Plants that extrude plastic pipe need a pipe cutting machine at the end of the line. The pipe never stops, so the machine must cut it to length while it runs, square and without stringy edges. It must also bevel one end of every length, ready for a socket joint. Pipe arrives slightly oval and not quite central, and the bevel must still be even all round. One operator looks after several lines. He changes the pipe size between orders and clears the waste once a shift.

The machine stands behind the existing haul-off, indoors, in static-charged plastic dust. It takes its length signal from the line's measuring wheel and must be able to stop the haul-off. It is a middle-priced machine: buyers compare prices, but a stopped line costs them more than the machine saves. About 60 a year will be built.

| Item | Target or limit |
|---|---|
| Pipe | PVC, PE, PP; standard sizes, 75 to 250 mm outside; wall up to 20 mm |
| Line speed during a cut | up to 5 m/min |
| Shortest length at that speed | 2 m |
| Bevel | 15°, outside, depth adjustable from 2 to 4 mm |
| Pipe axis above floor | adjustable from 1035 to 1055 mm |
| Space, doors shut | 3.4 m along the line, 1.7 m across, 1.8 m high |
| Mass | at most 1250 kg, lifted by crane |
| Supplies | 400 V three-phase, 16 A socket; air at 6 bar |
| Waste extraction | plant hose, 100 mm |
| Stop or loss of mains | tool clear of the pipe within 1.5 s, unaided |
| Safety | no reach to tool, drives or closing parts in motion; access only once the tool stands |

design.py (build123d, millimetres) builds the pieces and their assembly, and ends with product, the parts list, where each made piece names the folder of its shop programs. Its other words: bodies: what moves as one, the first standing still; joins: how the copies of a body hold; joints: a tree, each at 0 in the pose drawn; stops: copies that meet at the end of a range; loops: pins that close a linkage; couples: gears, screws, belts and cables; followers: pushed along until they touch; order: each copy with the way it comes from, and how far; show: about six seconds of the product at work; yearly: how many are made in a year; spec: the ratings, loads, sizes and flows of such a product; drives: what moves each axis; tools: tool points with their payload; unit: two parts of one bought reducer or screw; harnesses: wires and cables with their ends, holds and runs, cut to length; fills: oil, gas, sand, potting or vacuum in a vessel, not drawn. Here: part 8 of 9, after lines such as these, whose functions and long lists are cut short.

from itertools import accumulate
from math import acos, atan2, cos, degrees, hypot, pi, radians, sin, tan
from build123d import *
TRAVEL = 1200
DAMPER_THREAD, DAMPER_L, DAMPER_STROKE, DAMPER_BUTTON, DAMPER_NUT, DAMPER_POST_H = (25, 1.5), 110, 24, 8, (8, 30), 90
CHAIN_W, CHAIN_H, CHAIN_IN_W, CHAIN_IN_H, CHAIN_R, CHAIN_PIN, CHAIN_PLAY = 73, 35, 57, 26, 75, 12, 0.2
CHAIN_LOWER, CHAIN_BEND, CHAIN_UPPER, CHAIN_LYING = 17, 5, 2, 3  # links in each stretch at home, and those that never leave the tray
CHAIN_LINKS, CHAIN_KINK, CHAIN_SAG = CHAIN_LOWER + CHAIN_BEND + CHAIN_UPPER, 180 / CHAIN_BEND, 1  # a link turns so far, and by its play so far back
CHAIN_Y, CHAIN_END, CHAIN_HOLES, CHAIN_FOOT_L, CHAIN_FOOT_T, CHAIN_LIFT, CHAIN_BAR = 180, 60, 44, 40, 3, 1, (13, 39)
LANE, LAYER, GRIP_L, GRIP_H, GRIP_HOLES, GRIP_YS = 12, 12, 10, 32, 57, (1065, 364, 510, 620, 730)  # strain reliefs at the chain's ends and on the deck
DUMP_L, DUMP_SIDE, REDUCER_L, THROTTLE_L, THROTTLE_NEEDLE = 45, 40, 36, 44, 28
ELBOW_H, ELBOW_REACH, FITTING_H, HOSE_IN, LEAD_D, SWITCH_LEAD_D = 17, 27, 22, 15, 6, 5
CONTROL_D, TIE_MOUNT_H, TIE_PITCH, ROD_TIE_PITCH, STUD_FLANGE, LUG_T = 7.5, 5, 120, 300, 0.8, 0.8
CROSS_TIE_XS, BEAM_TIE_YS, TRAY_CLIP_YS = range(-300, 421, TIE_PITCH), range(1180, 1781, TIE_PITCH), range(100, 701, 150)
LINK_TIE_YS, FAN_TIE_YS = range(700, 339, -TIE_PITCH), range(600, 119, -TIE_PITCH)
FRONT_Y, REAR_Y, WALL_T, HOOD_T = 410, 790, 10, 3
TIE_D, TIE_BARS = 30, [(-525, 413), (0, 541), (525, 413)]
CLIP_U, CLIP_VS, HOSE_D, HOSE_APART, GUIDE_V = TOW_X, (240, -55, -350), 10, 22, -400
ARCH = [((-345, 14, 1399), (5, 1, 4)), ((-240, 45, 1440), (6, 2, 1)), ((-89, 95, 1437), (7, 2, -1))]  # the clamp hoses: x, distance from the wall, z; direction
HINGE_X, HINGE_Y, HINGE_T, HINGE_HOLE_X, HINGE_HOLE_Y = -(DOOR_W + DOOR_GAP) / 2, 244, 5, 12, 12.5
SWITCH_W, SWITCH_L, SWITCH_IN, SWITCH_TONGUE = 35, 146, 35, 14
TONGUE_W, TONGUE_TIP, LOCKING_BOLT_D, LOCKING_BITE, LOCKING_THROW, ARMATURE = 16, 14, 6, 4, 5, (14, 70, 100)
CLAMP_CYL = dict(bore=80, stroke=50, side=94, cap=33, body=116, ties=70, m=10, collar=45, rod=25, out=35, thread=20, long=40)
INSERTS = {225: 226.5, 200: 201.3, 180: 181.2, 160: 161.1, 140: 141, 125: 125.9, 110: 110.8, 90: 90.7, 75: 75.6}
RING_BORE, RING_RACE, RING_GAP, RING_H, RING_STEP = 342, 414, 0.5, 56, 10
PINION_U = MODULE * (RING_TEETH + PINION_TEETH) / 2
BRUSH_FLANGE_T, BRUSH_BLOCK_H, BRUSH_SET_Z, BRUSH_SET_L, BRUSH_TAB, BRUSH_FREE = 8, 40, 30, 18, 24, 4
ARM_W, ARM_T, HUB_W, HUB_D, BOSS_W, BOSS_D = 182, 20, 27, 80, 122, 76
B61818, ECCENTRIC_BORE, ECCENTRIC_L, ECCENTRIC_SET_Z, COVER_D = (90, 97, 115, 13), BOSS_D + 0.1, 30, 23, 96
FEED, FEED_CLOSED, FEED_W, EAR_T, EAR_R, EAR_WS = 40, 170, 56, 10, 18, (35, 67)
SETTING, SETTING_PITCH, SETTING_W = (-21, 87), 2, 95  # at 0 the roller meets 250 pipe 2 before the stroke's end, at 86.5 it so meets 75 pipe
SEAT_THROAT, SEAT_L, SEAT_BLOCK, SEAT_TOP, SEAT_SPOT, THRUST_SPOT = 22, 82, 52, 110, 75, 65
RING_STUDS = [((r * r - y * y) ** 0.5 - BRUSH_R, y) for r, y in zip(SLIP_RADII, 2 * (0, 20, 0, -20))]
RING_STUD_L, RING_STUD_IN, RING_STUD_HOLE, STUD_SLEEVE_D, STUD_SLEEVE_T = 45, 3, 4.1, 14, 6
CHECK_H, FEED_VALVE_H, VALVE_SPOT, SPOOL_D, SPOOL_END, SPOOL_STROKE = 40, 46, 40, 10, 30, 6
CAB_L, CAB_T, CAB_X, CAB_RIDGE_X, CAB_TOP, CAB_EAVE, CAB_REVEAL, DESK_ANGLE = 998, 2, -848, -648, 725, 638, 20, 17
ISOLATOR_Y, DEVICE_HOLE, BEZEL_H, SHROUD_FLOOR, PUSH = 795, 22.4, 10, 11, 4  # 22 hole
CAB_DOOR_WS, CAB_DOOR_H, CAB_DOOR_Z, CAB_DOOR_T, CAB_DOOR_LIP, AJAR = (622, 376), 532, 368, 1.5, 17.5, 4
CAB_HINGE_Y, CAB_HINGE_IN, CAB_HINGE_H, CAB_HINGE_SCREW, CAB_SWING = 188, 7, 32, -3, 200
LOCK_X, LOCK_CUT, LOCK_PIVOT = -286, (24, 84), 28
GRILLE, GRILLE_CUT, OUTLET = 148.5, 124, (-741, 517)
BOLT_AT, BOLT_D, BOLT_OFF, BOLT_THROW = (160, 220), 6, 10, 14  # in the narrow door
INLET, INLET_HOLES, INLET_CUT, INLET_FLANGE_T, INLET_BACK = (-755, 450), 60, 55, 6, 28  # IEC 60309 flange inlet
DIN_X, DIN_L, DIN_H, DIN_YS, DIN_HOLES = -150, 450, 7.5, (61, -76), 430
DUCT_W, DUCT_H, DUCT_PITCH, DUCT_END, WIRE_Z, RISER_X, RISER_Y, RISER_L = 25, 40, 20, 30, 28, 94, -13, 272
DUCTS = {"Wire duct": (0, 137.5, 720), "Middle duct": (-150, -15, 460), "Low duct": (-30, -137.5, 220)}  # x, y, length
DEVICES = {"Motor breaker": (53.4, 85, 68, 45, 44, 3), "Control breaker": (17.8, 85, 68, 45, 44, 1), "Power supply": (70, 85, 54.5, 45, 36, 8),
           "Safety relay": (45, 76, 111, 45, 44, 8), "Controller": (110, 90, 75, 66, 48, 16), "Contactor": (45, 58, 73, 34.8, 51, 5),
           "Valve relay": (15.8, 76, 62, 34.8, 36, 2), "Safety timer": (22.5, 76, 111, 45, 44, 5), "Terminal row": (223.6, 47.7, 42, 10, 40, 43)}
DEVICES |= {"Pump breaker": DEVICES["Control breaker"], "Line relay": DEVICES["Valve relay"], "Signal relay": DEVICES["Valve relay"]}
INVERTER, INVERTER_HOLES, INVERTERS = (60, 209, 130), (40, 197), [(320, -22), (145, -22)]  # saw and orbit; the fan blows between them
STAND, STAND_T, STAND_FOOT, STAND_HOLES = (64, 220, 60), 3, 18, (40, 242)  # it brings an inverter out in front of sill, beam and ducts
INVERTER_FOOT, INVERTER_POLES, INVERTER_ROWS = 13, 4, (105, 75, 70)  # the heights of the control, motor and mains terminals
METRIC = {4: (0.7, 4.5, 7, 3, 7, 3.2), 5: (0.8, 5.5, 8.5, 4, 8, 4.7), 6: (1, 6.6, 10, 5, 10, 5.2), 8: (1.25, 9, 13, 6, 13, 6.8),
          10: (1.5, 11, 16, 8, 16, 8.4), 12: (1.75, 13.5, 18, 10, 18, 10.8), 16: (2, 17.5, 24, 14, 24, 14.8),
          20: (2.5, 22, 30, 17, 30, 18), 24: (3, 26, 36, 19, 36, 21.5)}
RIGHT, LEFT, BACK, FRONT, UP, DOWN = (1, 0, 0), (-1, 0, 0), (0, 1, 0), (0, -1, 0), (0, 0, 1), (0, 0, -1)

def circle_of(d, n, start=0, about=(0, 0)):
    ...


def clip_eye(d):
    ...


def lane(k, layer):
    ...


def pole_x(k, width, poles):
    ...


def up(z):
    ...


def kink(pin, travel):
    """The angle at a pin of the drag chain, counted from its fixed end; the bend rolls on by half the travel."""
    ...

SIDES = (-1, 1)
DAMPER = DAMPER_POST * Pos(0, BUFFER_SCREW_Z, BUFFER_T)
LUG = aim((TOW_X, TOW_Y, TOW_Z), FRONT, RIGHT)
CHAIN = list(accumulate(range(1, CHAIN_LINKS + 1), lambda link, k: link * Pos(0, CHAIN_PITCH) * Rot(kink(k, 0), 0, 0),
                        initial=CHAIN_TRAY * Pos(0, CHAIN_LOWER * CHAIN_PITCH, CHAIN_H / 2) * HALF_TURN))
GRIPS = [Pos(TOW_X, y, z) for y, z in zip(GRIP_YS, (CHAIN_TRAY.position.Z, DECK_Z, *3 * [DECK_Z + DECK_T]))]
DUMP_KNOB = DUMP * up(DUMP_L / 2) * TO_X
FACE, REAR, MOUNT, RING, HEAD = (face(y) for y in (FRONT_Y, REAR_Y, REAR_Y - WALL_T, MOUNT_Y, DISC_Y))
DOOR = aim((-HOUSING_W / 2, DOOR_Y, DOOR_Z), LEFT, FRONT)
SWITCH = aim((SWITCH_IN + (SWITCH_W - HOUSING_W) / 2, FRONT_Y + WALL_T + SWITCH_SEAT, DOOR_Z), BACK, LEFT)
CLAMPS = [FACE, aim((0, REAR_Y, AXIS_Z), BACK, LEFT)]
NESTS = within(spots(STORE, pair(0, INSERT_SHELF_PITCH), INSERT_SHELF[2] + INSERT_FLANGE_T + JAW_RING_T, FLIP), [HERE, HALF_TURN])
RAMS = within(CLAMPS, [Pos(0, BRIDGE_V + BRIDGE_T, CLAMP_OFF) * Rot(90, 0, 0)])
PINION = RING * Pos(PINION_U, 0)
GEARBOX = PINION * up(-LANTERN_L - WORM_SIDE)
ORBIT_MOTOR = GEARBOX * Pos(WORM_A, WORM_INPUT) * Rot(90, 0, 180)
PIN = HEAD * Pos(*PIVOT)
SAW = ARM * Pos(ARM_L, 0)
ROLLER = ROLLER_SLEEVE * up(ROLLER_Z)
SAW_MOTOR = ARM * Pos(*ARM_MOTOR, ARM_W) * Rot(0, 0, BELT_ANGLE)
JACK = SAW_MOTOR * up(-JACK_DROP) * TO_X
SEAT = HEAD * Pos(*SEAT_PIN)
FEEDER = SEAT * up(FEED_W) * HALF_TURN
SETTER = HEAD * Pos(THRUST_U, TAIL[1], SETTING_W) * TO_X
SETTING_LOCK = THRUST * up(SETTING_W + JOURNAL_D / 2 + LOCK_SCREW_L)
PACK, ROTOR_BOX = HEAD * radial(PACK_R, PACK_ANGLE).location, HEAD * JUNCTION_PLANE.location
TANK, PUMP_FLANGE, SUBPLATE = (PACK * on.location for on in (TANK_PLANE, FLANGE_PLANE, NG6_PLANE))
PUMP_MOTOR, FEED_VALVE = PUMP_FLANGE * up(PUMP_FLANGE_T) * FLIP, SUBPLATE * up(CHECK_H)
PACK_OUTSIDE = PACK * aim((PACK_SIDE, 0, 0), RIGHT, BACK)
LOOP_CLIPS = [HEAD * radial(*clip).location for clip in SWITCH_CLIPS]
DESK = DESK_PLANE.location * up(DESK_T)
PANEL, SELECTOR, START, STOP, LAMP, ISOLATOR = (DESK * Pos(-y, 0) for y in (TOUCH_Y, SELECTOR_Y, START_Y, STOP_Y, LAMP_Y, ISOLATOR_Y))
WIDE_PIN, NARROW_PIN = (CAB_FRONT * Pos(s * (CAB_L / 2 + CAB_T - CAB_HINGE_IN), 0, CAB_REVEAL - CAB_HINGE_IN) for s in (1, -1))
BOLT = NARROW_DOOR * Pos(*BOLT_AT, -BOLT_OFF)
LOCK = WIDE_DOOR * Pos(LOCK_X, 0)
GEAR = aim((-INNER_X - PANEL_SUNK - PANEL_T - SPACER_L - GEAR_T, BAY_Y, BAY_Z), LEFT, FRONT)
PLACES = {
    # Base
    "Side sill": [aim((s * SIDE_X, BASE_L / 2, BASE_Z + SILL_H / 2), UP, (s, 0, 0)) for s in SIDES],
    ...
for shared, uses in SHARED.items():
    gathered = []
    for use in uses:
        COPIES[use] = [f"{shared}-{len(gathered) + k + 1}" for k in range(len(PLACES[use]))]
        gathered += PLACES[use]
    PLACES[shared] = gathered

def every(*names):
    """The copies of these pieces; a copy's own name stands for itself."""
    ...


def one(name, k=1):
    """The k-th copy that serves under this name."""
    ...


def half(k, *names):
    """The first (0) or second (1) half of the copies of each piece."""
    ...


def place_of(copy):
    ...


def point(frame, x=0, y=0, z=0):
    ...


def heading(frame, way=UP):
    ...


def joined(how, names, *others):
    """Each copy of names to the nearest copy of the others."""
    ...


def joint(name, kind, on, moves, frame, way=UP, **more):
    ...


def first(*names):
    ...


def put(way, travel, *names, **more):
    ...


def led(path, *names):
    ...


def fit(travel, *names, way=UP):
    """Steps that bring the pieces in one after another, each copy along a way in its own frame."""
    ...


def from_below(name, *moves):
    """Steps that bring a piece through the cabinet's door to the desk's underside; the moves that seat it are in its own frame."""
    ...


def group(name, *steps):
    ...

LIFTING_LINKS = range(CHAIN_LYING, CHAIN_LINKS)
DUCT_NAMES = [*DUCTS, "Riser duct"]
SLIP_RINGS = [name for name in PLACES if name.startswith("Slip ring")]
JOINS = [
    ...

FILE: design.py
    *joined("glue", ["Cabinet seal", "Upright seal"], "Cabinet front"),
    *joined("glue", ["Meeting seal"], "Narrow door"),
    *joined("glue", ["Touch screen"], "Touch panel"),
    *joined("snap", ["Filter fan"], "Wide door"),
    *joined("snap", ["Outlet filter"], "Cabinet end"),
    *joined("clamp", ["Lock clip"], "Lock body"),
    *joined("press", ["Assist regulator"], "Valve fitting", "Return throttle"),  # the stem is pressed into the fitting, whose collet grips it all round
    *joined("snap", ["Touch panel clip"], "Touch panel"),
    *joined("snap", DEVICES, "DIN rail"),
    *[[f"{duct} cover-1", f"{duct}-1", "snap"] for duct in DUCT_NAMES],
    *joined("weld", ["Front stiffener"], "Cabinet front"),
    *joined("weld", ["Cabinet end", "Cabinet side"], "Front stiffener"),
    *joined("weld", ["Bolt guide"], "Narrow door"),
    *[[stud, f"{on}-1", "weld"] for stud, on in zip(every("Earth stud"), ("Side sill", "Side sill", "Cabinet end", "Cabinet side", "Wide door", "Narrow door", "Cabinet side"))],
    *[[stud, on, "weld"] for stud, on in zip(every("Desk earth stud", "Cover earth stud"), every("Desk plate", "Brush cover"))],
    *[[mount, on, "glue"] for mount, on in zip(every("Sensor tie mount"), len(CROSS_TIE_XS) * ["Cross member-1"] + ["Beam post-3"] + len(BEAM_TIE_YS) * ["Rail beam-2"])],
    *[[mount, on, "glue"] for mount, on in zip(every("Fan tie mount"), len(FAN_TIE_YS) * ["Side sill-1"] + ["Cabinet end-1"])],
    *joined("glue", ["Desk tie mount", "Link tie mount"], "Top beam-1"),
    *joined("weld", ["Tray stud"], "Chain tray"),
    *joined("glue", ["Door tie mount"], "Wide door"),
    *joined("glue", ["Wall tie mount"], "Rear wall"),
    *joined("weld", ["Cheek", "Face angle", "Face block"], "Deck"),
    *joined("weld", ["Nut ring", "Chamber rim", "Suction duct"], "Chamber liner"),
    *joined("weld", ["Suction duct"], "Chamber rim"),
    *joined("weld", ["Tow lug"], "Tow arm"),
    *joined("press", ["Cheek dowel"], "Cheek"),
    *joined("weld", ["Hood", "Door stop", "Housing lug", "Eye block", "Chip chute"], "Face plate"),
    *joined("weld", ["Door frame", "Hinge post", "Eye block", "Chip chute"], "Hood"),
    *joined("weld", ["Hinge post", "Door stop"], "Door frame"),
    *joined("glue", ["Door seal"], "Door frame"),
    *joined("weld", ["Hinge strip"], "Head door"),
    *joined("weld", ["Dust spigot"], "Rear wall"),
    *joined("weld", ["Jaw boss"], "Face plate", "Rear wall"),
    *joined("press", ["Jaw bush"], "Upper jaw"),
    *joined("press", ["Pinion bearing inner"], "Pinion shaft"),
    *joined("press", ["Pinion bearing outer"], "Pinion housing"),
    *joined("weld", ["Ring guard", "Gear guard"], "Mounting plate"),
    *joined("glue", ["Gear felt"], "Gear guard"),
    *joined("glue", ["Rim felt"], "Ring guard"),
    *joined("weld", ["Dust sleeve"], "Sleeve flange"),
    *joined("weld", ["Chip hood rim"], "Chip hood plate"),
    *joined("press", ["Jaw dowel"], "Lower jaw"),
    *[[stud, f"{ring}-1", "solder"] for stud, ring in zip(every("Ring stud"), SLIP_RINGS)],  # silver-brazed by torch
    *joined("glue", SLIP_RINGS, "Ring carrier"),
    *joined("press", ["Pivot pin"], "Pivot foot"),
    *joined("weld", ["Arm hub", "Spindle housing", "Jack lug"], "Arm plate"),
    *joined("weld", ["Tail lever"], "Arm hub"),
    *joined("press", ["Pivot bush"], "Arm hub"),
    *joined("press", ["Spindle bearing inner"], "Spindle"),
    *joined("press", ["Spindle bearing outer-1"], "Spindle housing"),
    *joined("press", ["Roller bearing inner"], "Roller sleeve"),
    *joined("press", ["Roller bearing outer"], "Copy roller"),
    *joined("clamp", ["Feed switch"], "Feed cylinder barrel"),
    *joined("press", ["Flange dowel"], "Manifold"),
]

JOINTS = [
    joint("travel", "slide", "base", "carriage", LUG, DOWN, range=[0, TRAVEL]),
    joint("damper", "slide", "base", "damper rod", DAMPER, range=[0, DAMPER_STROKE], holds_by=every("Shock absorber", "Shock absorber rod")),  # its own spring pushes it out
    joint("front clamp", "slide", "carriage", "front jaw", RAMS[0], range=[0, CLAMP_CYL["stroke"]]),
    joint("rear clamp", "slide", "carriage", "rear jaw", RAMS[1], range=[0, CLAMP_CYL["stroke"]]),
    joint("orbit", "hinge", "carriage", "rotor", RING * up(RING_H / 2)),
    joint("pinion", "hinge", "carriage", "pinion", PINION),
    joint("worm", "hinge", "carriage", "worm", ORBIT_MOTOR),
    joint("setting lock", "screw", "rotor", "setting lock", SETTING_LOCK, range=[0, 9 * 360], pitch=METRIC[8][0], comes_out=True),
    joint("setting screw", "hinge", "rotor", "setting screw", SETTER, range=[360 * s / SETTING_PITCH for s in SETTING],
          after={"setting lock": 360}, holds_by=every("Setting lock", "Setting screw")),
    joint("setting", "slide", "rotor", "seat", SEAT * Pos(SEAT_BLOCK, 0, SETTING_W), LEFT, range=list(SETTING)),
    joint("feed swivel", "hinge", "seat", "feed barrel", FEEDER),
    joint("feed", "slide", "feed barrel", "feed rod", FEEDER, RIGHT, range=[0, FEED]),
    joint("arm", "hinge", "rotor", "arm", PIN * up(BOSS_W)),
    joint("saw", "hinge", "arm", "spindle", SAW * up(ARM_W), DOWN),
    joint("saw motor", "hinge", "arm", "saw motor", SAW_MOTOR),
    joint("copy roller", "hinge", "arm", "copy roller", ROLLER * up(B61818[3] / 2)),
    joint("pump", "hinge", "rotor", "pump", PUMP_MOTOR),
    joint("feed valve", "slide", "rotor", "spool", FEED_VALVE * up(FEED_VALVE_H / 2), LEFT, range=[0, SPOOL_STROKE]),  # the coil pushes it, its own spring returns it
    joint("door lock", "slide", "carriage", "locking bolt", SWITCH * up(SWITCH_W / 2), FRONT, range=[0, LOCKING_THROW]),  # the coil pulls it, its own spring locks
    joint("head door", "hinge", "carriage", "head door", DOOR * Pos(HINGE_X, 0, HINGE_T), FRONT, range=[0, 180], after={"door lock": LOCKING_THROW}, holds_by="hand"),
    joint("wide door", "hinge", "base", "wide door", WIDE_PIN, BACK, range=[-AJAR, CAB_SWING - AJAR], holds_by="hand"),
    joint("narrow door", "hinge", "base", "narrow door", NARROW_PIN, FRONT, range=[0, CAB_SWING], holds_by="hand"),
    joint("shoot bolt", "slide", "narrow door", "shoot bolt", BOLT, BACK, range=[0, BOLT_THROW], after={"narrow door": 0}, holds_by=every("Bolt guide", "Shoot bolt")),
    joint("dump valve", "hinge", "base", "dump knob", DUMP_KNOB, range=[0, 90], holds_by=every("Dump valve", "Dump knob")),
    joint("lock", "hinge", "wide door", "lock handle", LOCK * Pos(0, LOCK_PIVOT), DOWN, range=[0, 90], after={"wide door": -AJAR}, holds_by=every("Lock body", "Lock handle")),  # its lever also folds flat
    joint("isolator", "hinge", "base", "isolator", ISOLATOR, range=[0, 90], holds_by=every("Isolator bezel", "Isolator knob")),
    joint("selector", "hinge", "base", "selector", SELECTOR, range=[0, 90], holds_by=every("Selector bezel", "Selector knob")),
    joint("start", "slide", "base", "start button", START, DOWN, range=[0, PUSH], holds_by=every("Start bezel", "Start button")),  # its own spring returns it
    joint("emergency stop", "slide", "base", "stop button", STOP, DOWN, range=[0, PUSH], holds_by=every("Stop shroud", "Stop button")),  # a twist releases it
    *[joint(f"link {k + 1}", "hinge", f"link {k}" if k > CHAIN_LYING else "base", f"link {k + 1}", CHAIN[k], RIGHT,
            range=[-CHAIN_SAG * (k > CHAIN_LYING) - kink(k, 0), CHAIN_KINK - kink(k, 0)], limp=True) for k in LIFTING_LINKS],
]

CYLINDER_PARTS = ("head", "cap", "barrel", "tie", "rod")
UNDER_THE_ARM = ("Lead clip-2", one("Disc clip screw", 8))
OFF_THE_SHELF = [(0, 0, 120), (400, 0, 0), (0, 0, 500)]


def clamp_steps(k):
    name, outward = ("front", "rear")[k], heading(CLAMPS[k])
    return [
        group(f"{name} upper jaw", first(*half(k, "Upper jaw")), *fit(150, half(k, "Jaw bush"))),
        group(f"{name} ram", first(*half(k, *[f"Clamp cylinder {part}" for part in CYLINDER_PARTS])),
              *fit(120, half(k, "Bridge"), half(k, "Clamp cylinder screw")), put(DOWN, 60, *half(k, "Clamp rod nut")),
              *[put(outward, 40, *elbow) for elbow in zip(half(k, "Clamp elbow"), half(k, "Clamp elbow ring"))]),
        group(f"{name} clamp", first(*half(k, "Lower jaw")), *fit(40, half(k, "Jaw dowel"), way=DOWN), *fit(150, half(k, "Column"), half(k, "Column screw")),
              put(UP, 300, f"@{name} upper jaw"), put(UP, 100, f"@{name} ram"), *fit(250, half(k, "Bridge washer"), half(k, "Bridge screw"))),
        put(outward, 400, f"@{name} clamp"), *fit(400, half(k, "Jaw screw")),
    ]


def nest_steps(k):
    largest, *shells = [f"Insert {pipe}-{k + 1}" for pipe in INSERTS]
    screws = every("Shell screw")[k * len(shells):]
    return [group(f"nest {k + 1}", first(largest), *[put(heading(NESTS[k], FRONT), 130, copy) for both in zip(shells, screws) for copy in both]),
            led(OFF_THE_SHELF, f"@nest {k + 1}")]


def rail_steps(k):
    screws, blocks = half(k, "Rail screw"), half(k, "Guide block")
    return [put(UP, 300, *half(k, "Guide rail"), *blocks), put(UP, 300, *screws[10:]),
            put(UP, 300, *screws[:10], aside={block: [0, TRAVEL, 0] for block in blocks})]


# The earth nuts that go on before the wiring come off again for their lugs
ORDER = [
    # The welded base and cabinet
    first("Side sill-1"), put(RIGHT, 200, "End sill", "Cross member"), put(RIGHT, 200, "Side sill-2"), put(UP, 200, "Insert shelf"),
    *[put(UP, 600, name) for name in ("Post", "Beam post", "Rail beam", "End beam", "Top beam", "Eye boss", "Rail strip", "Corner pad", "End stop", "Damper post")],
    *fit(200, "Beam cap", "Sill cap", "Side panel", "Middle panel", "End panel", "Clip stud"), put(DOWN, 60, "Foot boss"), put(DOWN, 60, "Foot plate"),
    put(UP, 600, "Cylinder bracket", "Cylinder rest", "Chain tray", "Sensor bracket", "Air plate", "Valve plate"), *fit(40, "Tray stud"),
    *[put(LEFT, 400, name) for name in ("Cabinet back", "Gear spacer", "Cabinet floor")],
    put(FRONT, 100, "Cabinet end"), put(UP, 700, "Cabinet side"), *fit(60, every("Earth stud")[:4], "Earth stud-7"),
    put(LEFT, 100, "Front stiffener"), put(LEFT, 100, "Cabinet front"), put(UP, 200, "Cabinet top"),
    *[step for foot, nut in zip(every("Foot"), every("Foot nut")) for step in (group(foot.lower(), first(foot), put(UP, 100, nut)), put(DOWN, 100, "@" + foot.lower()))],
    *fit(300, "Lifting eye"), put(UP, 100, "Buffer"), *fit(100, "Buffer washer", "Buffer screw"),
    put(FRONT, 100, "Shock absorber", "Shock absorber rod"), *fit(100, "Damper nut"),
    *[step for k in range(len(NESTS)) for step in nest_steps(k)], led(OFF_THE_SHELF, "Insert screw"),
    # Travel and air
    *rail_steps(0), *rail_steps(1), *fit(40, "Block nipple", "Sensor tie mount", "Tray clip", "Tray clip nut"),
    *[step for k, sensor in enumerate(every("Travel sensor")) for nuts in [half(k, "Travel sensor nut")] for step in (
        group(sensor.lower(), first(sensor), put(UP, 60, nuts[0])), put(UP, 300, "@" + sensor.lower()), led([(0, 0, -100), (-80, 0, 0), (0, 0, 400)], nuts[1]))],
    group("travel cylinder", first(*[f"Travel cylinder {part}" for part in CYLINDER_PARTS]), *[put(RIGHT, 40, *half(k, "Travel elbow", "Travel elbow ring")) for k in (0, 1)],
          put(FRONT, 60, "Coupling nut-1"), put(FRONT, 60, "Floating coupling")),
    led([(0, 3, 0), (0, 0, 70), (0, 300, 0), (0, 0, 300)], "@travel cylinder"), *fit(100, "Travel cylinder screw"),
    group("tow arm", first("Tow arm"), put(DOWN, 60, "Tow lug")), led([(0, -40, 0), (200, 0, 0), (0, 0, 300)], "@tow arm"),
    *[led([(0, -25, 0), (200, 0, 0), (0, 0, 300)], nut) for nut in every("Coupling nut")[1:]],
    group("drag chain", first("Fixed chain end"), *[step for link in every("Chain link", "Towed chain end") for step in fit(40, link, way=BACK)], *fit(20, "Chain pin")),
    led([(0, 0, 15), (120, 0, 0), (0, 0, 300)], "@drag chain"),
    *fit(100, "Chain screw", "Chain nut", "Chain tow screw", "P-clip", "P-clip nut", "Hose tie mount"),
    led([(0, 40, 0), (150, 0, 0)], "Fixed grip"), *fit(100, "Fixed grip screw", "Fixed grip nut"),
    group("service unit", first("Service unit"), put(RIGHT, 40, "Dump valve", "Dump knob"), *fit(40, every("Supply fitting")[:2])), put(BACK, 200, "@service unit"),
    group("valves", first("Valve bank"), *fit(40, "Supply fitting-3", "Pressure switch", "Return throttle", "Valve fitting", "Assist regulator")), put(RIGHT, 200, "@valves"), *fit(200, "Air unit screw"),
    # Carriage
    group("mounting plate", first("Mounting plate"), put(FRONT, 60, "Ring guard", "Gear guard"), *fit(60, "Grease nozzle")),
    group("deck", first("Deck"), put(UP, 100, "Cheek", "Face angle", "Face block"), *fit(40, "Cheek dowel"), put(UP, 200, "@mounting plate"),
          put(DOWN, 60, "Tray runner"), *fit(60, "Mounting screw", "Runner screw", "Travel flag")),
    put(UP, 300, "@deck"), *fit(100, "Deck screw", "Tow screw", "Moving grip", "Moving grip screw"),
    group("rear wall", first("Rear wall"), *fit(60, "Dust spigot", half(1, "Jaw boss"), "Head earth stud")), put(BACK, 300, "@rear wall"),
    *fit(100, "Wall screw", "Ring nipple", "Grease cup", "Head earth nut"),
    # Orbit drive
    put(FRONT, 400, "Slewing inner ring", "Slewing outer ring"), *fit(400, "Slewing screw"),
    group("pinion shaft", first("Pinion shaft"), put(RIGHT, 30, "Gearbox key")),
    group("orbit drive", first("Gearbox case", "Gearbox output", "Gearbox worm"), put(UP, 100, "Orbit motor case", "Orbit motor shaft"),
          *[led([(0, 0, rise), (0, s * 100, 0)], *[copy for copy in every(name) if s * (place_of(copy).position.Y - GEARBOX.position.Y) > 0])
            for name, rise in (("Orbit motor bolt", -36), ("Orbit motor nut", 16)) for s in SIDES],
          put(FRONT, 250, "@pinion shaft"), *fit(100, one("Pinion washer", 2), one("Pinion screw", 2)), put(FRONT, 200, "Pinion housing"),
          *[led([(0, -26, 0), (s * 200, 0, 0)], *[copy for copy in every("Gearbox bolt") if s * (place_of(copy).position.X - PINION_U) > 0]) for s in SIDES],
          put(FRONT, 100, "Pinion bearing inner", "Pinion bearing outer"), put(RIGHT, 200, "Pinion key")),
    put(BACK, 300, "@orbit drive"),
    *[led([(0, 31, 0), (x, 0, z)], copy) for copy, (x, z) in zip(every("Pinion housing screw"), ((300, 0), (-300, 0), (-300, 0), (300, 0)))],
    *fit(400, "Pinion", one("Pinion washer", 1), one("Pinion screw", 1), "Pinion guard", "Pinion guard washer", "Pinion guard screw", "Gear felt"),
    group("orbit sensor", first("Orbit sensor"), put(FRONT, 60, *half(0, "Orbit sensor nut"))), put(FRONT, 400, "@orbit sensor"), *fit(100, half(1, "Orbit sensor nut")),
    # Rotor
    *[group(ring.lower(), first(ring), put(FRONT, 20, stud)) for ring, stud in zip(SLIP_RINGS, every("Ring stud"))],
    group("disc", first("Disc"), *fit(60, "Ring carrier", "Carrier screw", "Orbit flag"), *[put(BACK, 80, "@" + ring.lower()) for ring in SLIP_RINGS],
          *fit(60, "Stud sleeve", "Earth sleeve", "Ring stud nut", "Setting scale", "Scale screw")),
    led([(0, -100, 0), (0, 0, 1100)], "@disc"), *fit(400, "Disc screw", "Rim felt"),
    group("sleeve", first("Sleeve flange"), *fit(100, "Dust sleeve")), put(FRONT, 400, "@sleeve"), *fit(400, "Sleeve screw"),
    group("brushes", first("Brush block"), *[put(BACK, 100, *unit) for unit in zip(every("Brush holder"), every("Brush"))], *fit(30, "Brush set screw")),
    put(BACK, 300, "@brushes"), *fit(300, "Brush block washer", "Brush block screw"),
    group("pivot", first("Pivot foot"), put(BACK, 250, "Pivot pin")), put(FRONT, 400, "@pivot"), *fit(400, "Pivot foot screw", "Thrust washer-1"),
    put(FRONT, 400, "Setting rail", "Setting block"), put(FRONT, 400, "Setting rail screw-1"),
    put(FRONT, 400, "Setting rail screw-2", "Setting rail screw-3", aside={"Setting block-1": [-80, 0, 0]}),
    group("spindle", first("Spindle"), *fit(100, "Blade key", way=RIGHT), put(FRONT, 200, "Bearing cover"),
          put(FRONT, 200, *half(0, "Spindle bearing inner", "Spindle bearing outer")), put(FRONT, 200, "Bearing spacer")),
    group("jack screw", first("Jack screw"), *fit(40, "Jack nut", way=DOWN)),
    group("chip hood", first("Chip hood plate"), *fit(60, "Chip hood rim")),
    group("roller ring", first("Copy roller"), put(BACK, 60, "Roller bearing inner", "Roller bearing outer")),
    group("copy roller", first("Roller sleeve"), put(BACK, 60, "@roller ring")),
    group("belt drive", first("Belt"), put(FRONT, 60, "Pulley", "Spindle pulley")),
    group("arm", first("Arm plate"), put(BACK, 60, "Arm hub", "Spindle housing", "Jack lug"), put(BACK, 100, "Tail lever-2"), put(BACK, 100, "Tail lever-1"),
          *fit(100, "Pivot bush"), led([heading(JACK, (0, 0, 28)), (0, 200, 0)], "@jack screw"),
          put(BACK, 200, "@copy roller"), *fit(30, "Roller set screw"),
          put(BACK, 250, "@spindle"), *fit(150, "Bearing cover screw"), put(FRONT, 100, *half(1, "Spindle bearing inner", "Spindle bearing outer")),
          *fit(100, "Pulley key", way=RIGHT), put(BACK, 150, "@chip hood"), *fit(150, "Chip hood screw"),
          *[put(BACK, 100, name) for name in ("Chamfer cutter", "Saw blade", "Blade flange", "Blade nut")],
          put(heading(SAW_MOTOR, LEFT), 200, "Saw motor case", "Saw motor shaft"), *fit(100, "Saw motor washer", "Saw motor screw", "Pulley spacer"), *fit(200, "Saw motor nut"),
          put(FRONT, 100, "@belt drive"), *fit(100, "Pulley washer", "Pulley screw", "Belt guard", "Guard end", "Belt guard screw")),
    put(FRONT, 400, "@arm"), *fit(400, "Thrust washer-2", "Pivot cap", "Pivot cap screw"),
    group("feed", first("Cylinder seat"), put(LEFT, 100, "Feed cylinder barrel", "Feed cylinder rod", "Feed switch"), *fit(100, "Band screw", "Feed pin-1"), *fit(60, "Feed pin clip-1", way=LEFT),
          put(RIGHT, 250, "Setting screw"), put(RIGHT, 100, "Thrust block"), *fit(60, "Stop washer", "Stop washer screw", "Setting washer", "Setting nut")),
    led([(45, 0, 0), (0, -400, 0)], "@feed"), *fit(400, "Seat screw", "Thrust block screw", "Setting lock", "Feed pin-2"), *fit(60, "Feed pin clip-2", way=LEFT),
    group("pump motor", first("Pump motor case", "Pump motor shaft"), *fit(100, "Pump coupling", "Coupling set screw"),
          *fit(100, "Pump flange", way=DOWN), *fit(100, "Pump motor screw")),
    *[group(name.lower(), first(name), *fit(40, half(k, "Neck seal"), half(k, "Nose seal"), way=DOWN)) for k, name in enumerate(("Relief valve", "Feed throttle"))],
    group("feed pack", first("Manifold"), *fit(60, "Gallery plug", "Pump check", "Flange dowel"), *fit(60, "Pack foot", way=DOWN),
          *fit(60, "Manifold screw", "Spigot seal", every("Port seal")[:5]),
          put(heading(TANK), 100, "Gear pump case", "Gear pump shaft"), put(heading(PUMP_FLANGE), 150, "@pump motor"),
          *[led([heading(PUMP_FLANGE, (0, 0, 30)), heading(PUMP_FLANGE, (s * 120, 0, 0))], *half(k, "Pump flange screw")) for k, s in enumerate(SIDES)],
          *fit(250, "Gear pump screw", "Strainer", "Tank gasket", "Tank tube", "Tank rod", "Tank diaphragm", "Tank cover", "Tank nut"),
          *fit(100, "Check valve", every("Port seal")[5:]), put(FRONT, 100, "Feed valve body", "Feed valve spool", "Feed valve coil"),
          *fit(100, "Feed valve screw"), *[put(heading(PACK_OUTSIDE), 100, valve) for valve in ("@feed throttle", "@relief valve")],
          *fit(100, "Pack elbow", "Oil gauge", "Accumulator", "Filler plug")),
    *fit(60, "Feed fitting"), put(FRONT, 400, "@feed pack"), *fit(400, "Power pack screw"),
    group("junction box", first("Junction box"), *fit(30, "Saw gland", "Pack gland", "Switch gland", "Box gland nut")), put(FRONT, 400, "@junction box"),
    *[led([(0, -60, 0), heading(LOOP_CLIPS[1], (200, 0, 0)), (0, -400, 0)], copy) for copy in UNDER_THE_ARM],
    *fit(400, "Disc clip", "Rim clip", *[[copy for copy in every(name) if copy not in UNDER_THE_ARM] for name in ("Lead clip", "Disc clip screw")]),
    *fit(400, "Ring lug nut", "Junction lid", "Lid screw", "Weight post", "Counterweight", "Counterweight screw"),
    # Housing and clamps
    group("chip chamber", first("Chamber liner"), put(BACK, 60, "Nut ring", "Chamber rim"), put(DOWN, 100, "Suction duct")),
    put(FRONT, 400, "@chip chamber"), *fit(60, "Chamber screw"),
    group("head door", first("Head door"), put(RIGHT, 60, "Hinge strip", "Window"), *fit(60, "Window screw", "Window nut"), put(LEFT, 60, "Handle post", "Handle bar"),
          put(RIGHT, 60, "Door tongue"), *fit(60, "Handle screw")),
    group("hood", first("Hood"), put(RIGHT, 60, "Door frame"), put(RIGHT, 60, "Hinge post")),
    group("housing", first("Face plate"), put(BACK, 100, "Door stop", "Housing lug", *half(0, "Jaw boss")), put(BACK, 100, "@hood"),
          put(DOWN, 100, "Eye block"), *fit(400, "Chip chute", way=RIGHT),
          put(BACK, 400, "Tie bar"), *fit(100, every("Face screw")[:len(TIE_BARS)]),
          put(BACK, 400, "Door switch", "Locking bolt"), *fit(400, "Switch screw", "Door seal"),
          put(LEFT, 100, "@head door", aside={"Locking bolt-1": [0, 0, -LOCKING_THROW]}),
          *[put(LEFT, 60, *half(k, "Fixed leaf", "Door leaf")) for k in (0, 1)], *fit(60, "Fixed leaf screw", "Door leaf screw")),
    led([(0, 0, 50), (0, -420, 0)], "@housing"), *fit(100, "Rear screw", every("Face screw")[len(TIE_BARS):], "Liner screw", "Eye plug"),
    put(BACK, 400, "Chip tray"), *fit(200, "Tray screw"),
    *clamp_steps(0), *clamp_steps(1), *fit(100, "Hose clip", "Hose guide", "Rear clip", "Clip screw"),
    *fit(100, "Sensor box", "Sensor box screw", "Wall gland", "Wall tie mount"),
    # Cabinet
    *fit(60, "Lead gland", "Cabinet gland", "Control gland", "Cabinet gland nut", "Mains inlet", "Inlet screw", "Inlet nut"),
    *fit(60, "Desk tie mount", "Link tie mount", "Fan tie mount"),
    group("gear plate", first("Gear plate"), *fit(200, "DIN rail", *DUCT_NAMES, "Inverter stand", "Gear screw", "Saw inverter", "Orbit inverter", "Inverter screw", *DEVICES)),
    put(LEFT, 400, "@gear plate"), *fit(400, "Gear plate screw"),
    group("desk plate", first("Desk plate"), *fit(40, "Desk earth stud", one("Lid earth nut", 1))), put(heading(DESK), 60, "@desk plate"),
    *fit(60, "Desk screw"), *from_below("Desk nut", (0, 0, 9)),
    *[put(heading(DESK), 100, *unit) for unit in (("Touch panel", "Touch screen"), ("Selector bezel", "Selector knob"), ("Start bezel", "Start button"),
                                                  ("Stop shroud", "Stop button"), ("Lamp bezel", "Lamp lens"), ("Isolator bezel", "Isolator knob"))],
    *[step for clip, s in zip(every("Touch panel clip"), 2 * SIDES) for step in from_below(clip, (0, 7, 0), (0, 0, -15), (s * 60, 0, 0))],
    *from_below("Contact block", (0, 0, 20)), *from_below("Isolator block", (0, 0, 20)), *fit(400, *[f"{duct} cover" for duct in DUCT_NAMES]),
    put(LEFT, 100, "Cabinet seal"), put(LEFT, 100, "Upright seal"),
    *[step for k, door, fittings in ((1, "Narrow door", [led([(0, 0, -10), (60, 0, 0)], "Bolt guide", "Shoot bolt"), *fit(60, "Meeting seal")]),
                                     (0, "Wide door", fit(60, "Door tie mount")))
      for inward in [heading(PLACES[door][0], DOWN)] for step in (
        group(door.lower(), first(door), put(inward, 60, *half(k, "Door stile"), f"Earth stud-{5 + k}"), *fittings,
              *[put(inward, 60, *hinge) for hinge in zip(half(k, "Corner hinge fork"), half(k, "Corner hinge foot"))],
              *fit(60, half(k, "Stile screw"), f"Earth nut-{5 + k}")),
        put(LEFT, 100, "@" + door.lower()))],
    *[led([(25, 0, 0), (0, y - at.Y, 0), (50, 0, OUTLET[1] - at.Z), (0, -y - 100, 0)], screw)
      for screw in every("Corner hinge screw") for at in [place_of(screw).position] for y in [min(max(at.Y, 40), CAB_L - 60)]],
    led([(0, 40, 0), (30, 0, OUTLET[1] - place_of("Earth nut-3").position.Z), (0, -140, 0)], "Earth nut-3"),
    *fit(100, "Filter fan", "Outlet filter"), put(heading(LOCK), 60, "Lock body", "Lock handle"), *fit(40, "Lock clip", way=DOWN),
    *fit(40, every("Earth nut")[:2], "Earth nut-4", "Earth nut-7"),
    group("brush cover", first("Brush cover"), *fit(30, "Cover earth stud", one("Lid earth nut", 2), "Brush gland", "Pump gland", "Brush gland nut")),
    put(BACK, 300, "@brush cover"), *fit(300, "Brush cover screw"),
    put(FRONT, 100, "Air coupler"), put(LEFT, 100, "Encoder plug"),
]


def end(copy, by, at, out, **more):
    """at and out are in the copy's own frame."""
    return {"on": copy, "by": by, "at": point(place_of(copy), *at), "out": heading(place_of(copy), out), **more}


def hose_end(copy):
    mouth = REDUCER_L if "regulator" in copy else FITTING_H
    return end(copy, "fitting", (ELBOW_REACH - HOSE_IN, 0, ELBOW_H), RIGHT) if "elbow" in copy else end(copy, "fitting", (0, 0, mouth - HOSE_IN), UP)


def held(at, along, *names):
    return {copy: {"by": copy, "at": point(place_of(copy), *at), "along": heading(place_of(copy), along)} for copy in every(*names)}


def saddles(side, *names, d=HOSE_D):
    return held((side * HOSE_APART / 2, 0, d / 2), BACK, *names)


def tied(d, *names):
    """Cable ties round a bundle of this diameter."""
    return {copy: {"tie": copy, "at": point(place_of(copy), z=TIE_MOUNT_H + d / 2), "along": heading(place_of(copy), BACK)} for copy in every(*names)}


def tie_to_tie(*names):
    """A straight way along a row of holds."""
    copies = every(*names)
    return [copies[0]] + [step for a, b in zip(copies, copies[1:]) for step in (round((place_of(a).position - place_of(b).position).length), b)]


def legs(lengths, *names):
    """A way from end a through these holds to end b, with the free length before each."""
    return ["a", *[step for leg in zip(lengths, [*every(*names), "b"]) for step in leg]]


def gland(copy):
    return held((0, 0, 18), UP, copy)


def grips(k, layer):
    """Lane k of the chain's outer (1) or inner (-1) layer."""
    (x, low), (_, high) = lane(k, -layer), lane(k, layer)
    return held((x, 0, low), FRONT, "Fixed grip-1") | held((x, 0, high), FRONT, "Moving grip-1")


def deck_grips(k, layer):
    x, z = lane(k, layer)
    return held((x, 0, z), BACK, *every("Moving grip")[1:])


def in_chain(layer):
    return {"via": ["Fixed grip-1", round(sum(GRIP_YS[:2]) - 2 * CHAIN_Y + pi * (CHAIN_R + layer * LAYER / 2)), "Moving grip-1"], "chain": True}


def line(name, kind, d, a, b, holds, *runs, after=None, **more):
    return {"name": name, "ends": {"a": a, "b": b}, "holds": holds, "runs": list(runs),
            "cables": [{"kind": kind, "d": d, "from": "a", "to": "b", **more}]} | ({"after": after} if after else {})


def air_hose(name, colour, outlet, elbow, holds, *runs, **more):
    return line(name, f"{colour} PU hose 10x6.5", HOSE_D, hose_end(outlet), hose_end(elbow), holds, *runs, **more)


def clamp_hoses(k, name, layer, hoses):
    """Two hoses from the valve through the chain and up a wall of the housing; tied together, they arch over to the cylinder."""
    s, wall = SIDES[k], (FRONT_Y, REAR_Y)[k]
    arch = [{"at": [x, wall + s * off, z], "along": [i, s * j, rise]} for (x, off, z), (i, j, rise) in ARCH]
    clips = (every("Hose clip")[::-1], every("Rear clip")[:2])[k]
    ends, holds, cables = {}, {"meet": arch[0], "part": arch[2]}, []
    runs = [{"via": ["meet", 280, arch[1]["at"], "part"], "cover": "white ties"}]
    for colour, side, elbow, (valve, track, lengths) in zip(("black", "clear"), (-s, s), half(k, "Clamp elbow"), hoses):
        x, z = lane(track, layer)
        rise = [*OVER_THE_DECK, 475, point(GRIPS[-1], x, 120, 80)] if k else ["Moving grip-1", 110, point(GRIPS[1], x, 14, z + 1), point(GRIPS[1], x, 39, z + 26)]
        rise += [step for clip in clips for step in (CLIP_VS[0] - CLIP_VS[1], clip)][1:]
        own = grips(track, layer) | saddles(side, *clips) | (deck_grips(track, layer) if k else {})
        named = lambda steps: [f"{colour} {step}" if isinstance(step, str) else step for step in steps]
        ends |= {f"{colour} a": hose_end(f"Valve fitting-{valve}"), f"{colour} b": hose_end(elbow)}
        holds |= {f"{colour} {key}": hold for key, hold in own.items()}
        runs += [named(["a", lengths[0], "Fixed grip-1"]), {"via": named(in_chain(layer)["via"]), "chain": True},
                 [*named(rise), lengths[1], "meet"], ["part", lengths[2], f"{colour} b"]]
        cables.append({"kind": f"{colour} PU hose 10x6.5", "d": HOSE_D, "from": f"{colour} a", "to": f"{colour} b"})
    return {"name": name, "ends": ends, "holds": holds, "runs": runs, "cables": cables[::-1]}


# The cabinet's devices by their tags: the copy, then its upper and its lower terminals, from the left
ON_THE_PLATE = {
    "F1": ("Motor breaker-1", "1 3 5", "2 4 6"),
    "F2": ("Motor breaker-2", "1 3 5", "2 4 6"),
    "F3": ("Control breaker-1", "1", "2"),
    "F4": ("Pump breaker-1", "1", "2"),
    "G1": ("Power supply-1", "P1 M1 - N L - - -", "P2 M2 - - - - - -"),
    "A1": ("Controller-1", "- - - L M 1M 3L 3M - - I10 - Q8 Q9 Q5 Q6", "I0 I1 I2 I3 I4 I5 I6 I7 I8 I9 Q7 Q0 Q1 Q2 Q3 Q4"),
    "A2": ("Safety relay-1", "A1 13 23 41 33 S11 S21 S33", "A2 14 24 42 34 S12 S22 S34"),
    "A3": ("Safety timer-1", "", "- A1 A2 17 18"),
    "K1": ("Contactor-1", "1 3 5 21 A1", "2 4 6 22 A2"),
    "K2": ("Contactor-2", "1 3 5 21 A1", "2 4 6 22 A2"),
    "K3": ("Contactor-3", "1 3 5 21 A1", "2 4 6 22 A2"),
    "K4": ("Valve relay-1", "A1 14", "A2 11"),
    "K5": ("Line relay-1", "A1 14", "A2 11"),
    "K6": ("Signal relay-1", "A1 14", "A2 11"),
    "U1": ("Saw inverter-1", "RUN RDY COM - - - - - L1 L2 L3 PE", ""),
    "U2": ("Orbit inverter-1", "RUN RDY COM - - - - - L1 L2 L3 PE", ""),
    "X1": ("Terminal row-1", " ".join(str(k + 1) for k in range(DEVICES["Terminal row"][-1])), ""),
}
# The copy, the place of its terminal face along its own z, its terminals
IN_THE_DESK = {
    "Q1": ("Isolator block-1", 65, "1 3 5 2 4 6"),
    "H1": ("Contact block-4", 44, "X1 X2"),
    "S3": ("Contact block-3", 44, "11 21 12 22"),
    "S2": ("Contact block-2", 44, "13 14"),
    "S1": ("Contact block-1", 44, "13 14"),
    "P1": ("Touch panel-1", -39, "P M"),
}

# Net, wire, amps, and the terminals that it is looped through; terminals of X1 that share a net are bridged
CIRCUIT = [
    *[row for n, (a, b) in enumerate(("12", "34", "56"), 1) for row in (
        (f"L{n}", "2.5 mm2 black", 10, f"X0.L{n} Q1.{a}"),
        (f"1L{n}", "2.5 mm2 black", 10, f"Q1.{b} K1.{a}" + " F3.2" * (n == 1)),
        (f"2L{n}", "2.5 mm2 black", 10, f"K1.{b} K2.{b}"),
        (f"3L{n}", "2.5 mm2 black", 10, f"K2.{a} F2.{b} F1.{b}" + " F4.2" * (n == 2)),
        (f"4L{n}", "1.5 mm2 black", 5.8, f"F1.{a} U1.L{n}"),
        (f"5L{n}", "1.5 mm2 black", 3.2, f"F2.{a} U2.L{n}"))],
    ("N", "2.5 mm2 blue", 2.5, "X0.N X1.42"),
    ("N", "1.5 mm2 blue", 1, "X1.40 G1.N K6.A1"),
    ("PE", "2.5 mm2 green-yellow", 0, "X0.PE E1.1"),
    ("PE", "2.5 mm2 green-yellow", 0, "X1.43 U1.PE"),
    ("PE", "2.5 mm2 green-yellow", 0, "X1.41 U2.PE"),
    ("6L1", "0.75 mm2 red", 1, "F3.1 G1.L X1.39"),
    ("7L2", "0.75 mm2 red", 1.6, "F4.1 K3.2 K4.11"),
    ("PUMP", "0.75 mm2 red", 1.5, "K3.1 X1.34"),
    ("FEED", "0.75 mm2 red", 0.1, "K4.14 X1.35"),
    ("SIGNAL", "0.75 mm2 red", 0.01, "X1.36 K6.A2"),
    *[("+24V", "0.5 mm2 blue", 2, way) for way in ("G1.P2 X1.26", "X1.29 A1.L A2.A1", "K6.11 X1.30 A2.13", "X1.4 A2.23", "X1.15 A2.41 A2.33 A3.17",
                                                   "P1.P G1.P1 H1.X1 S1.13")],
    ("SAFE24", "0.5 mm2 blue", 1, "A2.34 A1.3L"),
    *[("0V", "0.5 mm2 white", 2, way) for way in ("G1.M2 X1.31", "X1.32 A2.A2 A1.M A1.3M A3.A2 U2.COM U1.COM", "X1.23 A1.1M",
                                                  "X1.33 K2.A2 K1.A2 K3.A2 K5.A2 K4.A2", "G1.M1 H1.X2 P1.M")],
    *[(net, "0.5 mm2 blue", 0.2, way) for net, way in {
        "S11": "A2.S11 S3.11", "STOP1": "S3.12 X1.17", "S12": "X1.18 A2.S12", "S21": "A2.S21 S3.21", "STOP2": "S3.22 X1.19", "S22": "X1.20 A2.S22",
        "S33": "A2.S33 S2.13", "RESET1": "S2.14 K1.21", "RESET2": "K1.22 K2.22", "S34": "K2.21 A2.S34", "COIL1": "A2.14 K1.A1", "COIL2": "A2.24 K2.A1",
        "ENC_A": "X1.24 A1.I0", "ENC_B": "X1.25 A1.I1", "HOME": "X1.3 A1.I2", "END": "X1.6 A1.I3", "ORBIT": "X1.16 A1.I4", "AUTO": "S1.14 A1.I5",
        "AIR": "X1.14 A1.I6", "TRIPPED": "A1.I7 A2.42 A3.A1", "UNLOCK": "A3.18 X1.21", "SAW_READY": "U1.RDY A1.I8", "ORBIT_READY": "U2.RDY A1.I9",
        "BLADE_OUT": "K6.14 A1.I10", "CLAMP1": "A1.Q0 X1.7", "CLAMP2": "A1.Q1 X1.8", "UNCLAMP": "A1.Q8 X1.9", "TRAVEL": "A1.Q2 X1.10", "RETURN": "A1.Q7 X1.11",
        "COIL3": "A1.Q3 K3.A1", "COIL4": "A1.Q4 K4.A1", "COIL5": "A1.Q9 K5.A1", "LINE1": "K5.14 X1.27", "LINE2": "K5.11 X1.28",
        "SAW_RUN": "A1.Q5 U1.RUN", "ORBIT_RUN": "A1.Q6 U2.RUN"}.items()],
]


def terminals(copy, by, pins, out):
    """An end whose wires go to several terminals, given in the copy's own frame."""
    middle = sum(map(Vector, pins.values()), Vector()) / len(pins)
    return end(copy, by, middle, out, pins={pin: point(place_of(copy), *at) for pin, at in pins.items()})


def entry(copy, k, side):
    """Where a wire enters terminal k of the upper (1) or lower (-1) row of a device on the gear plate."""
    name = copy.rsplit("-", 1)[0]
    if name in DEVICES:
        return pole_x(k, DEVICES[name][0], DEVICES[name][-1]), side * DEVICES[name][1] / 2, WIRE_Z - DIN_H
    row, pole = divmod(k, INVERTER_POLES)
    return pole_x(pole, INVERTER[0] - 30, INVERTER_POLES), side * (INVERTER[1] / 2 - INVERTER_FOOT), INVERTER_ROWS[row]


def field_end(*numbers):
    return terminals("Terminal row-1", "ferrule", {str(k + 1): entry("Terminal row-1", n - 1, -1) for k, n in enumerate(numbers)}, FRONT)


def motor_end(copy):
    return terminals(copy, "ferrule", {str(k + 1): entry(copy, k + 4, -1) for k in range(4)}, FRONT)


def earth(copy, out=BACK, flange=STUD_FLANGE):
    return end(copy, "ring M5", (0, 0, flange), out, row=heading(place_of(copy)))


def cabinet_loom():
    """The gear plate is wired on the bench, each wire from its terminal through the nearest slot into a duct; a branch leads on to the inlet and along the desk."""
    used = {pin for *_, way in CIRCUIT for pin in way.split()}
    ends, names, stubs = {}, {}, {duct: {RISER_X: []} for duct in DUCTS}
    for tag, (copy, *rows) in ON_THE_PLATE.items():
        x, y, _ = (GEAR.inverse() * place_of(copy)).position
        for side, row in zip((1, -1), rows):
            slots = {}
            for k, pin in enumerate(row.split()):
                if f"{tag}.{pin}" in used:
                    beside = entry(copy, k, side)[0] if x < RISER_X else DUCT_PITCH * SIDES[k >= INVERTER_POLES]  # an inverter's control and mains wires part
                    slots.setdefault(DUCT_PITCH * round((x + beside) / DUCT_PITCH), {})[pin] = entry(copy, k, side)
            for slot, pins in slots.items():
                name = f"{tag}:{next(iter(pins))}"
                ends[name] = terminals(copy, "ferrule", pins, (0, side, 0))
                names |= {f"{tag}.{pin}": f"{name}.{pin}" for pin in pins}
                stubs[min(DUCTS, key=lambda duct: abs(DUCTS[duct][1] - y - side * (70 if x < RISER_X else 140)))].setdefault(slot, []).append(name)
    holds, runs = {}, []
    for duct, slots in stubs.items():
        holds |= {f"{duct} {x}": {"at": point(GEAR, x, DUCTS[duct][1], WIRE_Z), "along": heading(GEAR, RIGHT)} for x in sorted(slots)}
        runs += [([name, *[point(GEAR, x, DUCTS[duct][1] - 30, z) for z in (STAND[2] + 60, WIRE_Z) if x > RISER_X], f"{duct} {x}"], {}) for x in slots for name in slots[x]]
        runs += [([f"{duct} {a}", f"{duct} {b}"], {"in": f"{duct}-1"} if b == RISER_X else {}) for a, b in zip(sorted(slots), sorted(slots)[1:])]
    runs += [([f"{a} {RISER_X}", f"{b} {RISER_X}"], {"in": "Riser duct-1"}) for a, b in zip(DUCTS, list(DUCTS)[1:])]
    _, top, length = DUCTS["Wire duct"]
    holds["mains"] = {"at": point(GEAR, -length / 2 - 45, top, 75), "along": list(LEFT)}
    runs.append(([f"Wire duct {min(stubs['Wire duct'])}", point(GEAR, -length / 2 - 45, top, WIRE_Z), "mains"], {}))
    for node in list(holds):  # where only two runs meet, the wires just turn the corner
        meeting = [run for run in runs if node in run[0]]
        if len(meeting) == 2:
            a, b = (way if way[-1] == node else way[::-1] for way, _ in meeting)
            runs = [run for run in runs if run not in meeting] + [(a[:-1] + [holds.pop(node)["at"]] + b[-2::-1], {})]
    runs = [dressed(ends | holds, *way) | duct for way, duct in runs]

    ties = every("Desk tie mount")
    holds |= tied(14, ties[0]) | tied(8, *ties[1:])
    ends["X0"] = terminals("Mains inlet-1", "ferrule", {pin: (*at, -INLET_BACK) for pin, at in zip(("PE", "L1", "L2", "L3", "N"), circle_of(26.5, 5, 270))}, DOWN)
    ends["E1"] = earth("Earth stud-1", RIGHT)
    for (tag, (copy, z, row)), tie in zip(IN_THE_DESK.items(), ties):
        pins = row.split()
        ends[tag] = terminals(copy, "ferrule", {pin: (pole_x(k % (len(pins) // 2), 5 * len(pins), len(pins) // 2), 8 * SIDES[2 * k // len(pins)], z)
                                                for k, pin in enumerate(pins)}, UP if z > 0 else DOWN)
        runs.append([tag, 170 - abs(z), tie])
    runs += [["X0", 115, "mains"], ["E1", 340, "mains"], ["mains", 135, ties[0]], {"via": tie_to_tie(*ties), "cover": "white spiral"}]
    wires = [[net, names.get(a, a), names.get(b, b), wire, amps] for net, wire, amps, way in CIRCUIT for a, b in zip(way.split(), way.split()[1:])]
    for name in ("X0", "E1", *IN_THE_DESK, *ties):
        (ends | holds)[name]["after"] = "Isolator block-1"
    return {"name": "Cabinet", "after": every(*DEVICES)[-1], "ends": ends, "holds": holds, "runs": runs, "wires": wires}


def dressed(spots, start, *way):
    """A run that is bent by hand through its points, and cut to that length."""
    points = [Vector(spots[p]["at"]) + Vector(spots[p].get("out", (0, 0, 0))) * 5 if isinstance(p, str) else Vector(p) for p in (start, *way)]
    return {"via": [start, round(sum((a - b).length for a, b in zip(points, points[1:]))), *way], "dressed": True}


def cores(nets, colours, amps, pins=None):
    """The cores of a cable, from terminals 1, 2, ... of its first end to these of its second."""
    return [[net, str(k + 1), str(pins[k] if pins else k + 1), colour, amps * (net != "PE")] for k, (net, colour) in enumerate(zip(nets.split(), colours.split()))]


def stud_end(side, *rings):
    lugs = {str(k + 1): (*RING_STUDS[ring], STUD_SLEEVE_T + METRIC[4][5]) for k, ring in enumerate(rings)}
    return terminals("Junction box-1", "ring M4", lugs, (0, side, 0)) | {"on": f"Stud sleeve-{rings[0] + 1}", "row": heading(ROTOR_BOX)}


def to_brushes(harness, gland, wire, targets):
    """Strips a cable behind its gland in the brush cover, and leads the cores on; targets gives each one's copy and length."""
    ends = {copy: earth(copy, flange=0) if "stud" in copy else end(copy, "flag", (0, 0, -BRUSH_TAB), DOWN) for copy in targets}
    harness["ends"] |= {"b": end(gland, "strip", (0, 0, -8), UP) | {"along": heading(place_of(gland))}} | ends
    harness["runs"] += [{"via": ["b", length, copy], "cover": "sleeve"} for copy, length in targets.items()]
    harness["wires"] = [[net, f"b.{pin}", f"{copy}.1", f"{wire} {colour}", amps] for (net, _, pin, colour, amps), copy in zip(harness["cables"][0]["cores"], targets)]
    return harness | {"after": "Isolator block-1"}


def bond(name, a, b, *run):
    return {"name": name, "ends": {"a": a, "b": b}, "holds": {}, "runs": [["a", *run, "b"]], "wires": [["PE", "a.1", "b.1", "2.5 mm2 green-yellow flex"]], "after": every("Door tie mount")[0]}


def travel_sensors():
    """Both leads cross the base behind the first cross member; the far one goes on under the right rail beam."""
    ties, fork, ends, cables = every("Sensor tie mount"), len(CROSS_TIE_XS), {}, []
    for k, (name, sensor) in enumerate(zip(("HOME", "END"), every("Travel sensor"))):
        ends |= {f"X1 {name}": field_end(3 * k + 1, 3 * k + 2, 3 * k + 3), name: end(sensor, "M12 4", (0, 0, -95), DOWN)}
        cables.append({"kind": "3x0.5 cable", "d": LEAD_D, "from": f"X1 {name}", "to": name, "cores": cores(f"+24V 0V {name}", SENSOR_COLOURS, 0.02, (1, 3, 4))})
    runs = [["X1 HOME", 215, [-680, 895, 215], "Lead gland-3", 365, [-420, 990, 225], [-380, 1075, 190], ties[0]],
            ["X1 END", 250, [-695, 885, 225], "Lead gland-2", 395, [-410, 985, 250], [-375, 1085, 200], ties[0]],
            [*tie_to_tie(*ties[:fork]), 195, ties[fork], 315, [450, 1040, 380], [445, 960, 360], "HOME"],
            [ties[fork], 205, *tie_to_tie(*ties[fork + 1:]), 300, [450, 1860, 410], [445, 1925, 365], "END"]]
    return {"name": "Travel sensors", "ends": ends, "holds": gland("Lead gland-2") | gland("Lead gland-3") | tied(11, *ties[:fork + 1]) | tied(LEAD_D, *ties[fork + 1:]), "runs": runs, "cables": cables}


OVER_THE_DECK = ["Moving grip-1", GRIP_YS[2] - GRIP_YS[1] + 2, *tie_to_tie(*every("Moving grip")[1:])]
HOSE_TIES = every("Hose tie mount")
ROD_TIES = {f"tie {k + 1}": {"tie": "Travel cylinder tie-4", "at": point(PLACES["Travel cylinder tie"][3], 9, 0, -270 - ROD_TIE_PITCH * k), "along": list(BACK)} for k in range(4)}
MOTOR_CABLE, MOTOR_COLOURS, MAINS_COLOURS, SENSOR_COLOURS = "4x1.5 screened chain cable", "brown black grey green-yellow", "brown blue green-yellow", "brown blue black white"

# Supplies: 400 V, three phases, neutral and earth, 10 A, from the inlet X0 through the isolator Q1; 24 V, 4 A from G1 behind F3; air at 6 bar.
#   Saw motor, 4.8 A: safety contactors K1 and K2, breaker F1, 2.2 kW inverter U1, screened cable through the chain, brushes, rings U, V, W and earth.
#   Orbit motor, 2.6 A: K1 and K2, breaker F2, 1.5 kW inverter U2, screened cable through the chain.
#   Feed pump, 230 V 1.5 A, and its valve: K1 and K2, motor breaker F4, contactor K3 and relay K4, the chain, brushes, rings pump, valve and neutral.
#   Feed switch, 230 V: from the pump's ring over the signal ring to relay K6; A1 opens the clamps only when it reports the blade out.
#   Air valves, 24 V 3 W each: outputs of the controller A1; without current the bistable clamp valves stay as they are, and the carriage floats.
#   Filter fan, 230 V: F3, and a lead across the door's hinge.
#   Travel and orbit sensors, air pressure switch: inputs of A1. Length encoder of the line: the counter of A1, by a screened lead that ends in a plug.
#   Haul-off: it runs only while the free contact of K5 is shut, through the same plug; a stop, loss of mains or air, or a blade that stays in opens it.
#   Emergency stop and door switch, two channels in series: safety relay A2, which drops K1, K2 and the outputs of A1. The accumulator then
#   withdraws the blade, while the clamps hold and the carriage rides with the pipe until the haul-off stands.
#   Door lock, 24 V 0.2 A: the saw coasts for up to 15 s, so timer A3 pulls the bolt only 30 s after A2 has dropped; without current it stays locked.
#   The green button only resets A2; a cycle is started on the touch panel.
HARNESSES = [
    line("Air supply", "blue PU hose 12x8", 12, hose_end("Supply fitting-1"), end("Air coupler-1", "fitting", (0, 0, HOSE_IN), DOWN), {},
         ["a", 792, [-350, 125, 440], [-368, 100, 520], [-374, 40, 547], [-362, -35, 535], [-267, -35, 431], [-226, -35, 304], [-254, -35, 211], "b"]),
    line("Valve supply", "blue PU hose 12x8", 12, hose_end("Supply fitting-2"), hose_end("Supply fitting-3"),
         held(clip_eye(12), BACK, "P-clip") | tied(12, "Hose tie mount"),
         ["a", 345, *tie_to_tie("P-clip-1", *HOSE_TIES[:2]), 332, *tie_to_tie(*HOSE_TIES[2:4], "P-clip-2", *HOSE_TIES[4:]), 298, "P-clip-3", 330, "b"]),
    air_hose("Travel out", "black", "Assist regulator-1", "Travel elbow-1", {}, ["a", 280, "b"]),
    air_hose("Travel home", "black", "Assist regulator-2", "Travel elbow-2", ROD_TIES, ["a", 475, [-320, 1480, 390], "tie 1", ROD_TIE_PITCH, "tie 2", ROD_TIE_PITCH, "tie 3", ROD_TIE_PITCH, "tie 4", 185, "b"]),
    clamp_hoses(0, "Front clamp", 1, [(3, 2, (360, 152, 172)), (1, 1, (335, 162, 80))]),
    clamp_hoses(1, "Rear clamp", -1, [(4, 2, (355, 152, 172)), (2, 1, (330, 162, 80))]),
    *[line(name, "black hydraulic hose DN5", HOSE_D, hose_end(f"Pack elbow-{k}"), hose_end(f"Feed fitting-{k}"), saddles(side, "Disc clip"),
           legs(lengths, "Disc clip"), after=one("Disc clip screw", 1))
      for name, k, side, lengths in (("Feed in", 1, -1, (295, 116, 111, 333)), ("Feed out", 2, 1, (295, 121, 122, 401)))],
    cabinet_loom(),
    bond("Plate earth", field_end(43), earth("Earth stud-2"), 140, [-672, 678, 215]),
    bond("Wide door earth", earth("Earth stud-3", RIGHT), earth("Earth stud-5", RIGHT), 220),
    bond("Narrow door earth", earth("Earth stud-4", RIGHT), earth("Earth stud-6", RIGHT), 220),
    bond("Desk earth", earth("Earth stud-7", RIGHT), earth("Desk earth stud-1", RIGHT), 210),
    bond("Brush cover earth", earth("Head earth stud-2", RIGHT, 0), earth(one("Cover earth stud"), RIGHT), 130),
    bond("Second earth brush", earth("Head earth stud-3", LEFT, 0), end("Brush holder-9", "flag", (0, 0, -BRUSH_TAB), DOWN), 190) | {"after": "Isolator block-1"},
    line("Panel link", "Cat6", LEAD_D, end("Controller-1", "RJ45", (0, 15, DEVICES["Controller"][2]), UP), end("Touch panel-1", "RJ45", (60, 0, -39), DOWN),
         tied(LEAD_D, "Link tie mount"), ["a", 220, *tie_to_tie("Link tie mount"), 255, "b"], amps=0.1),
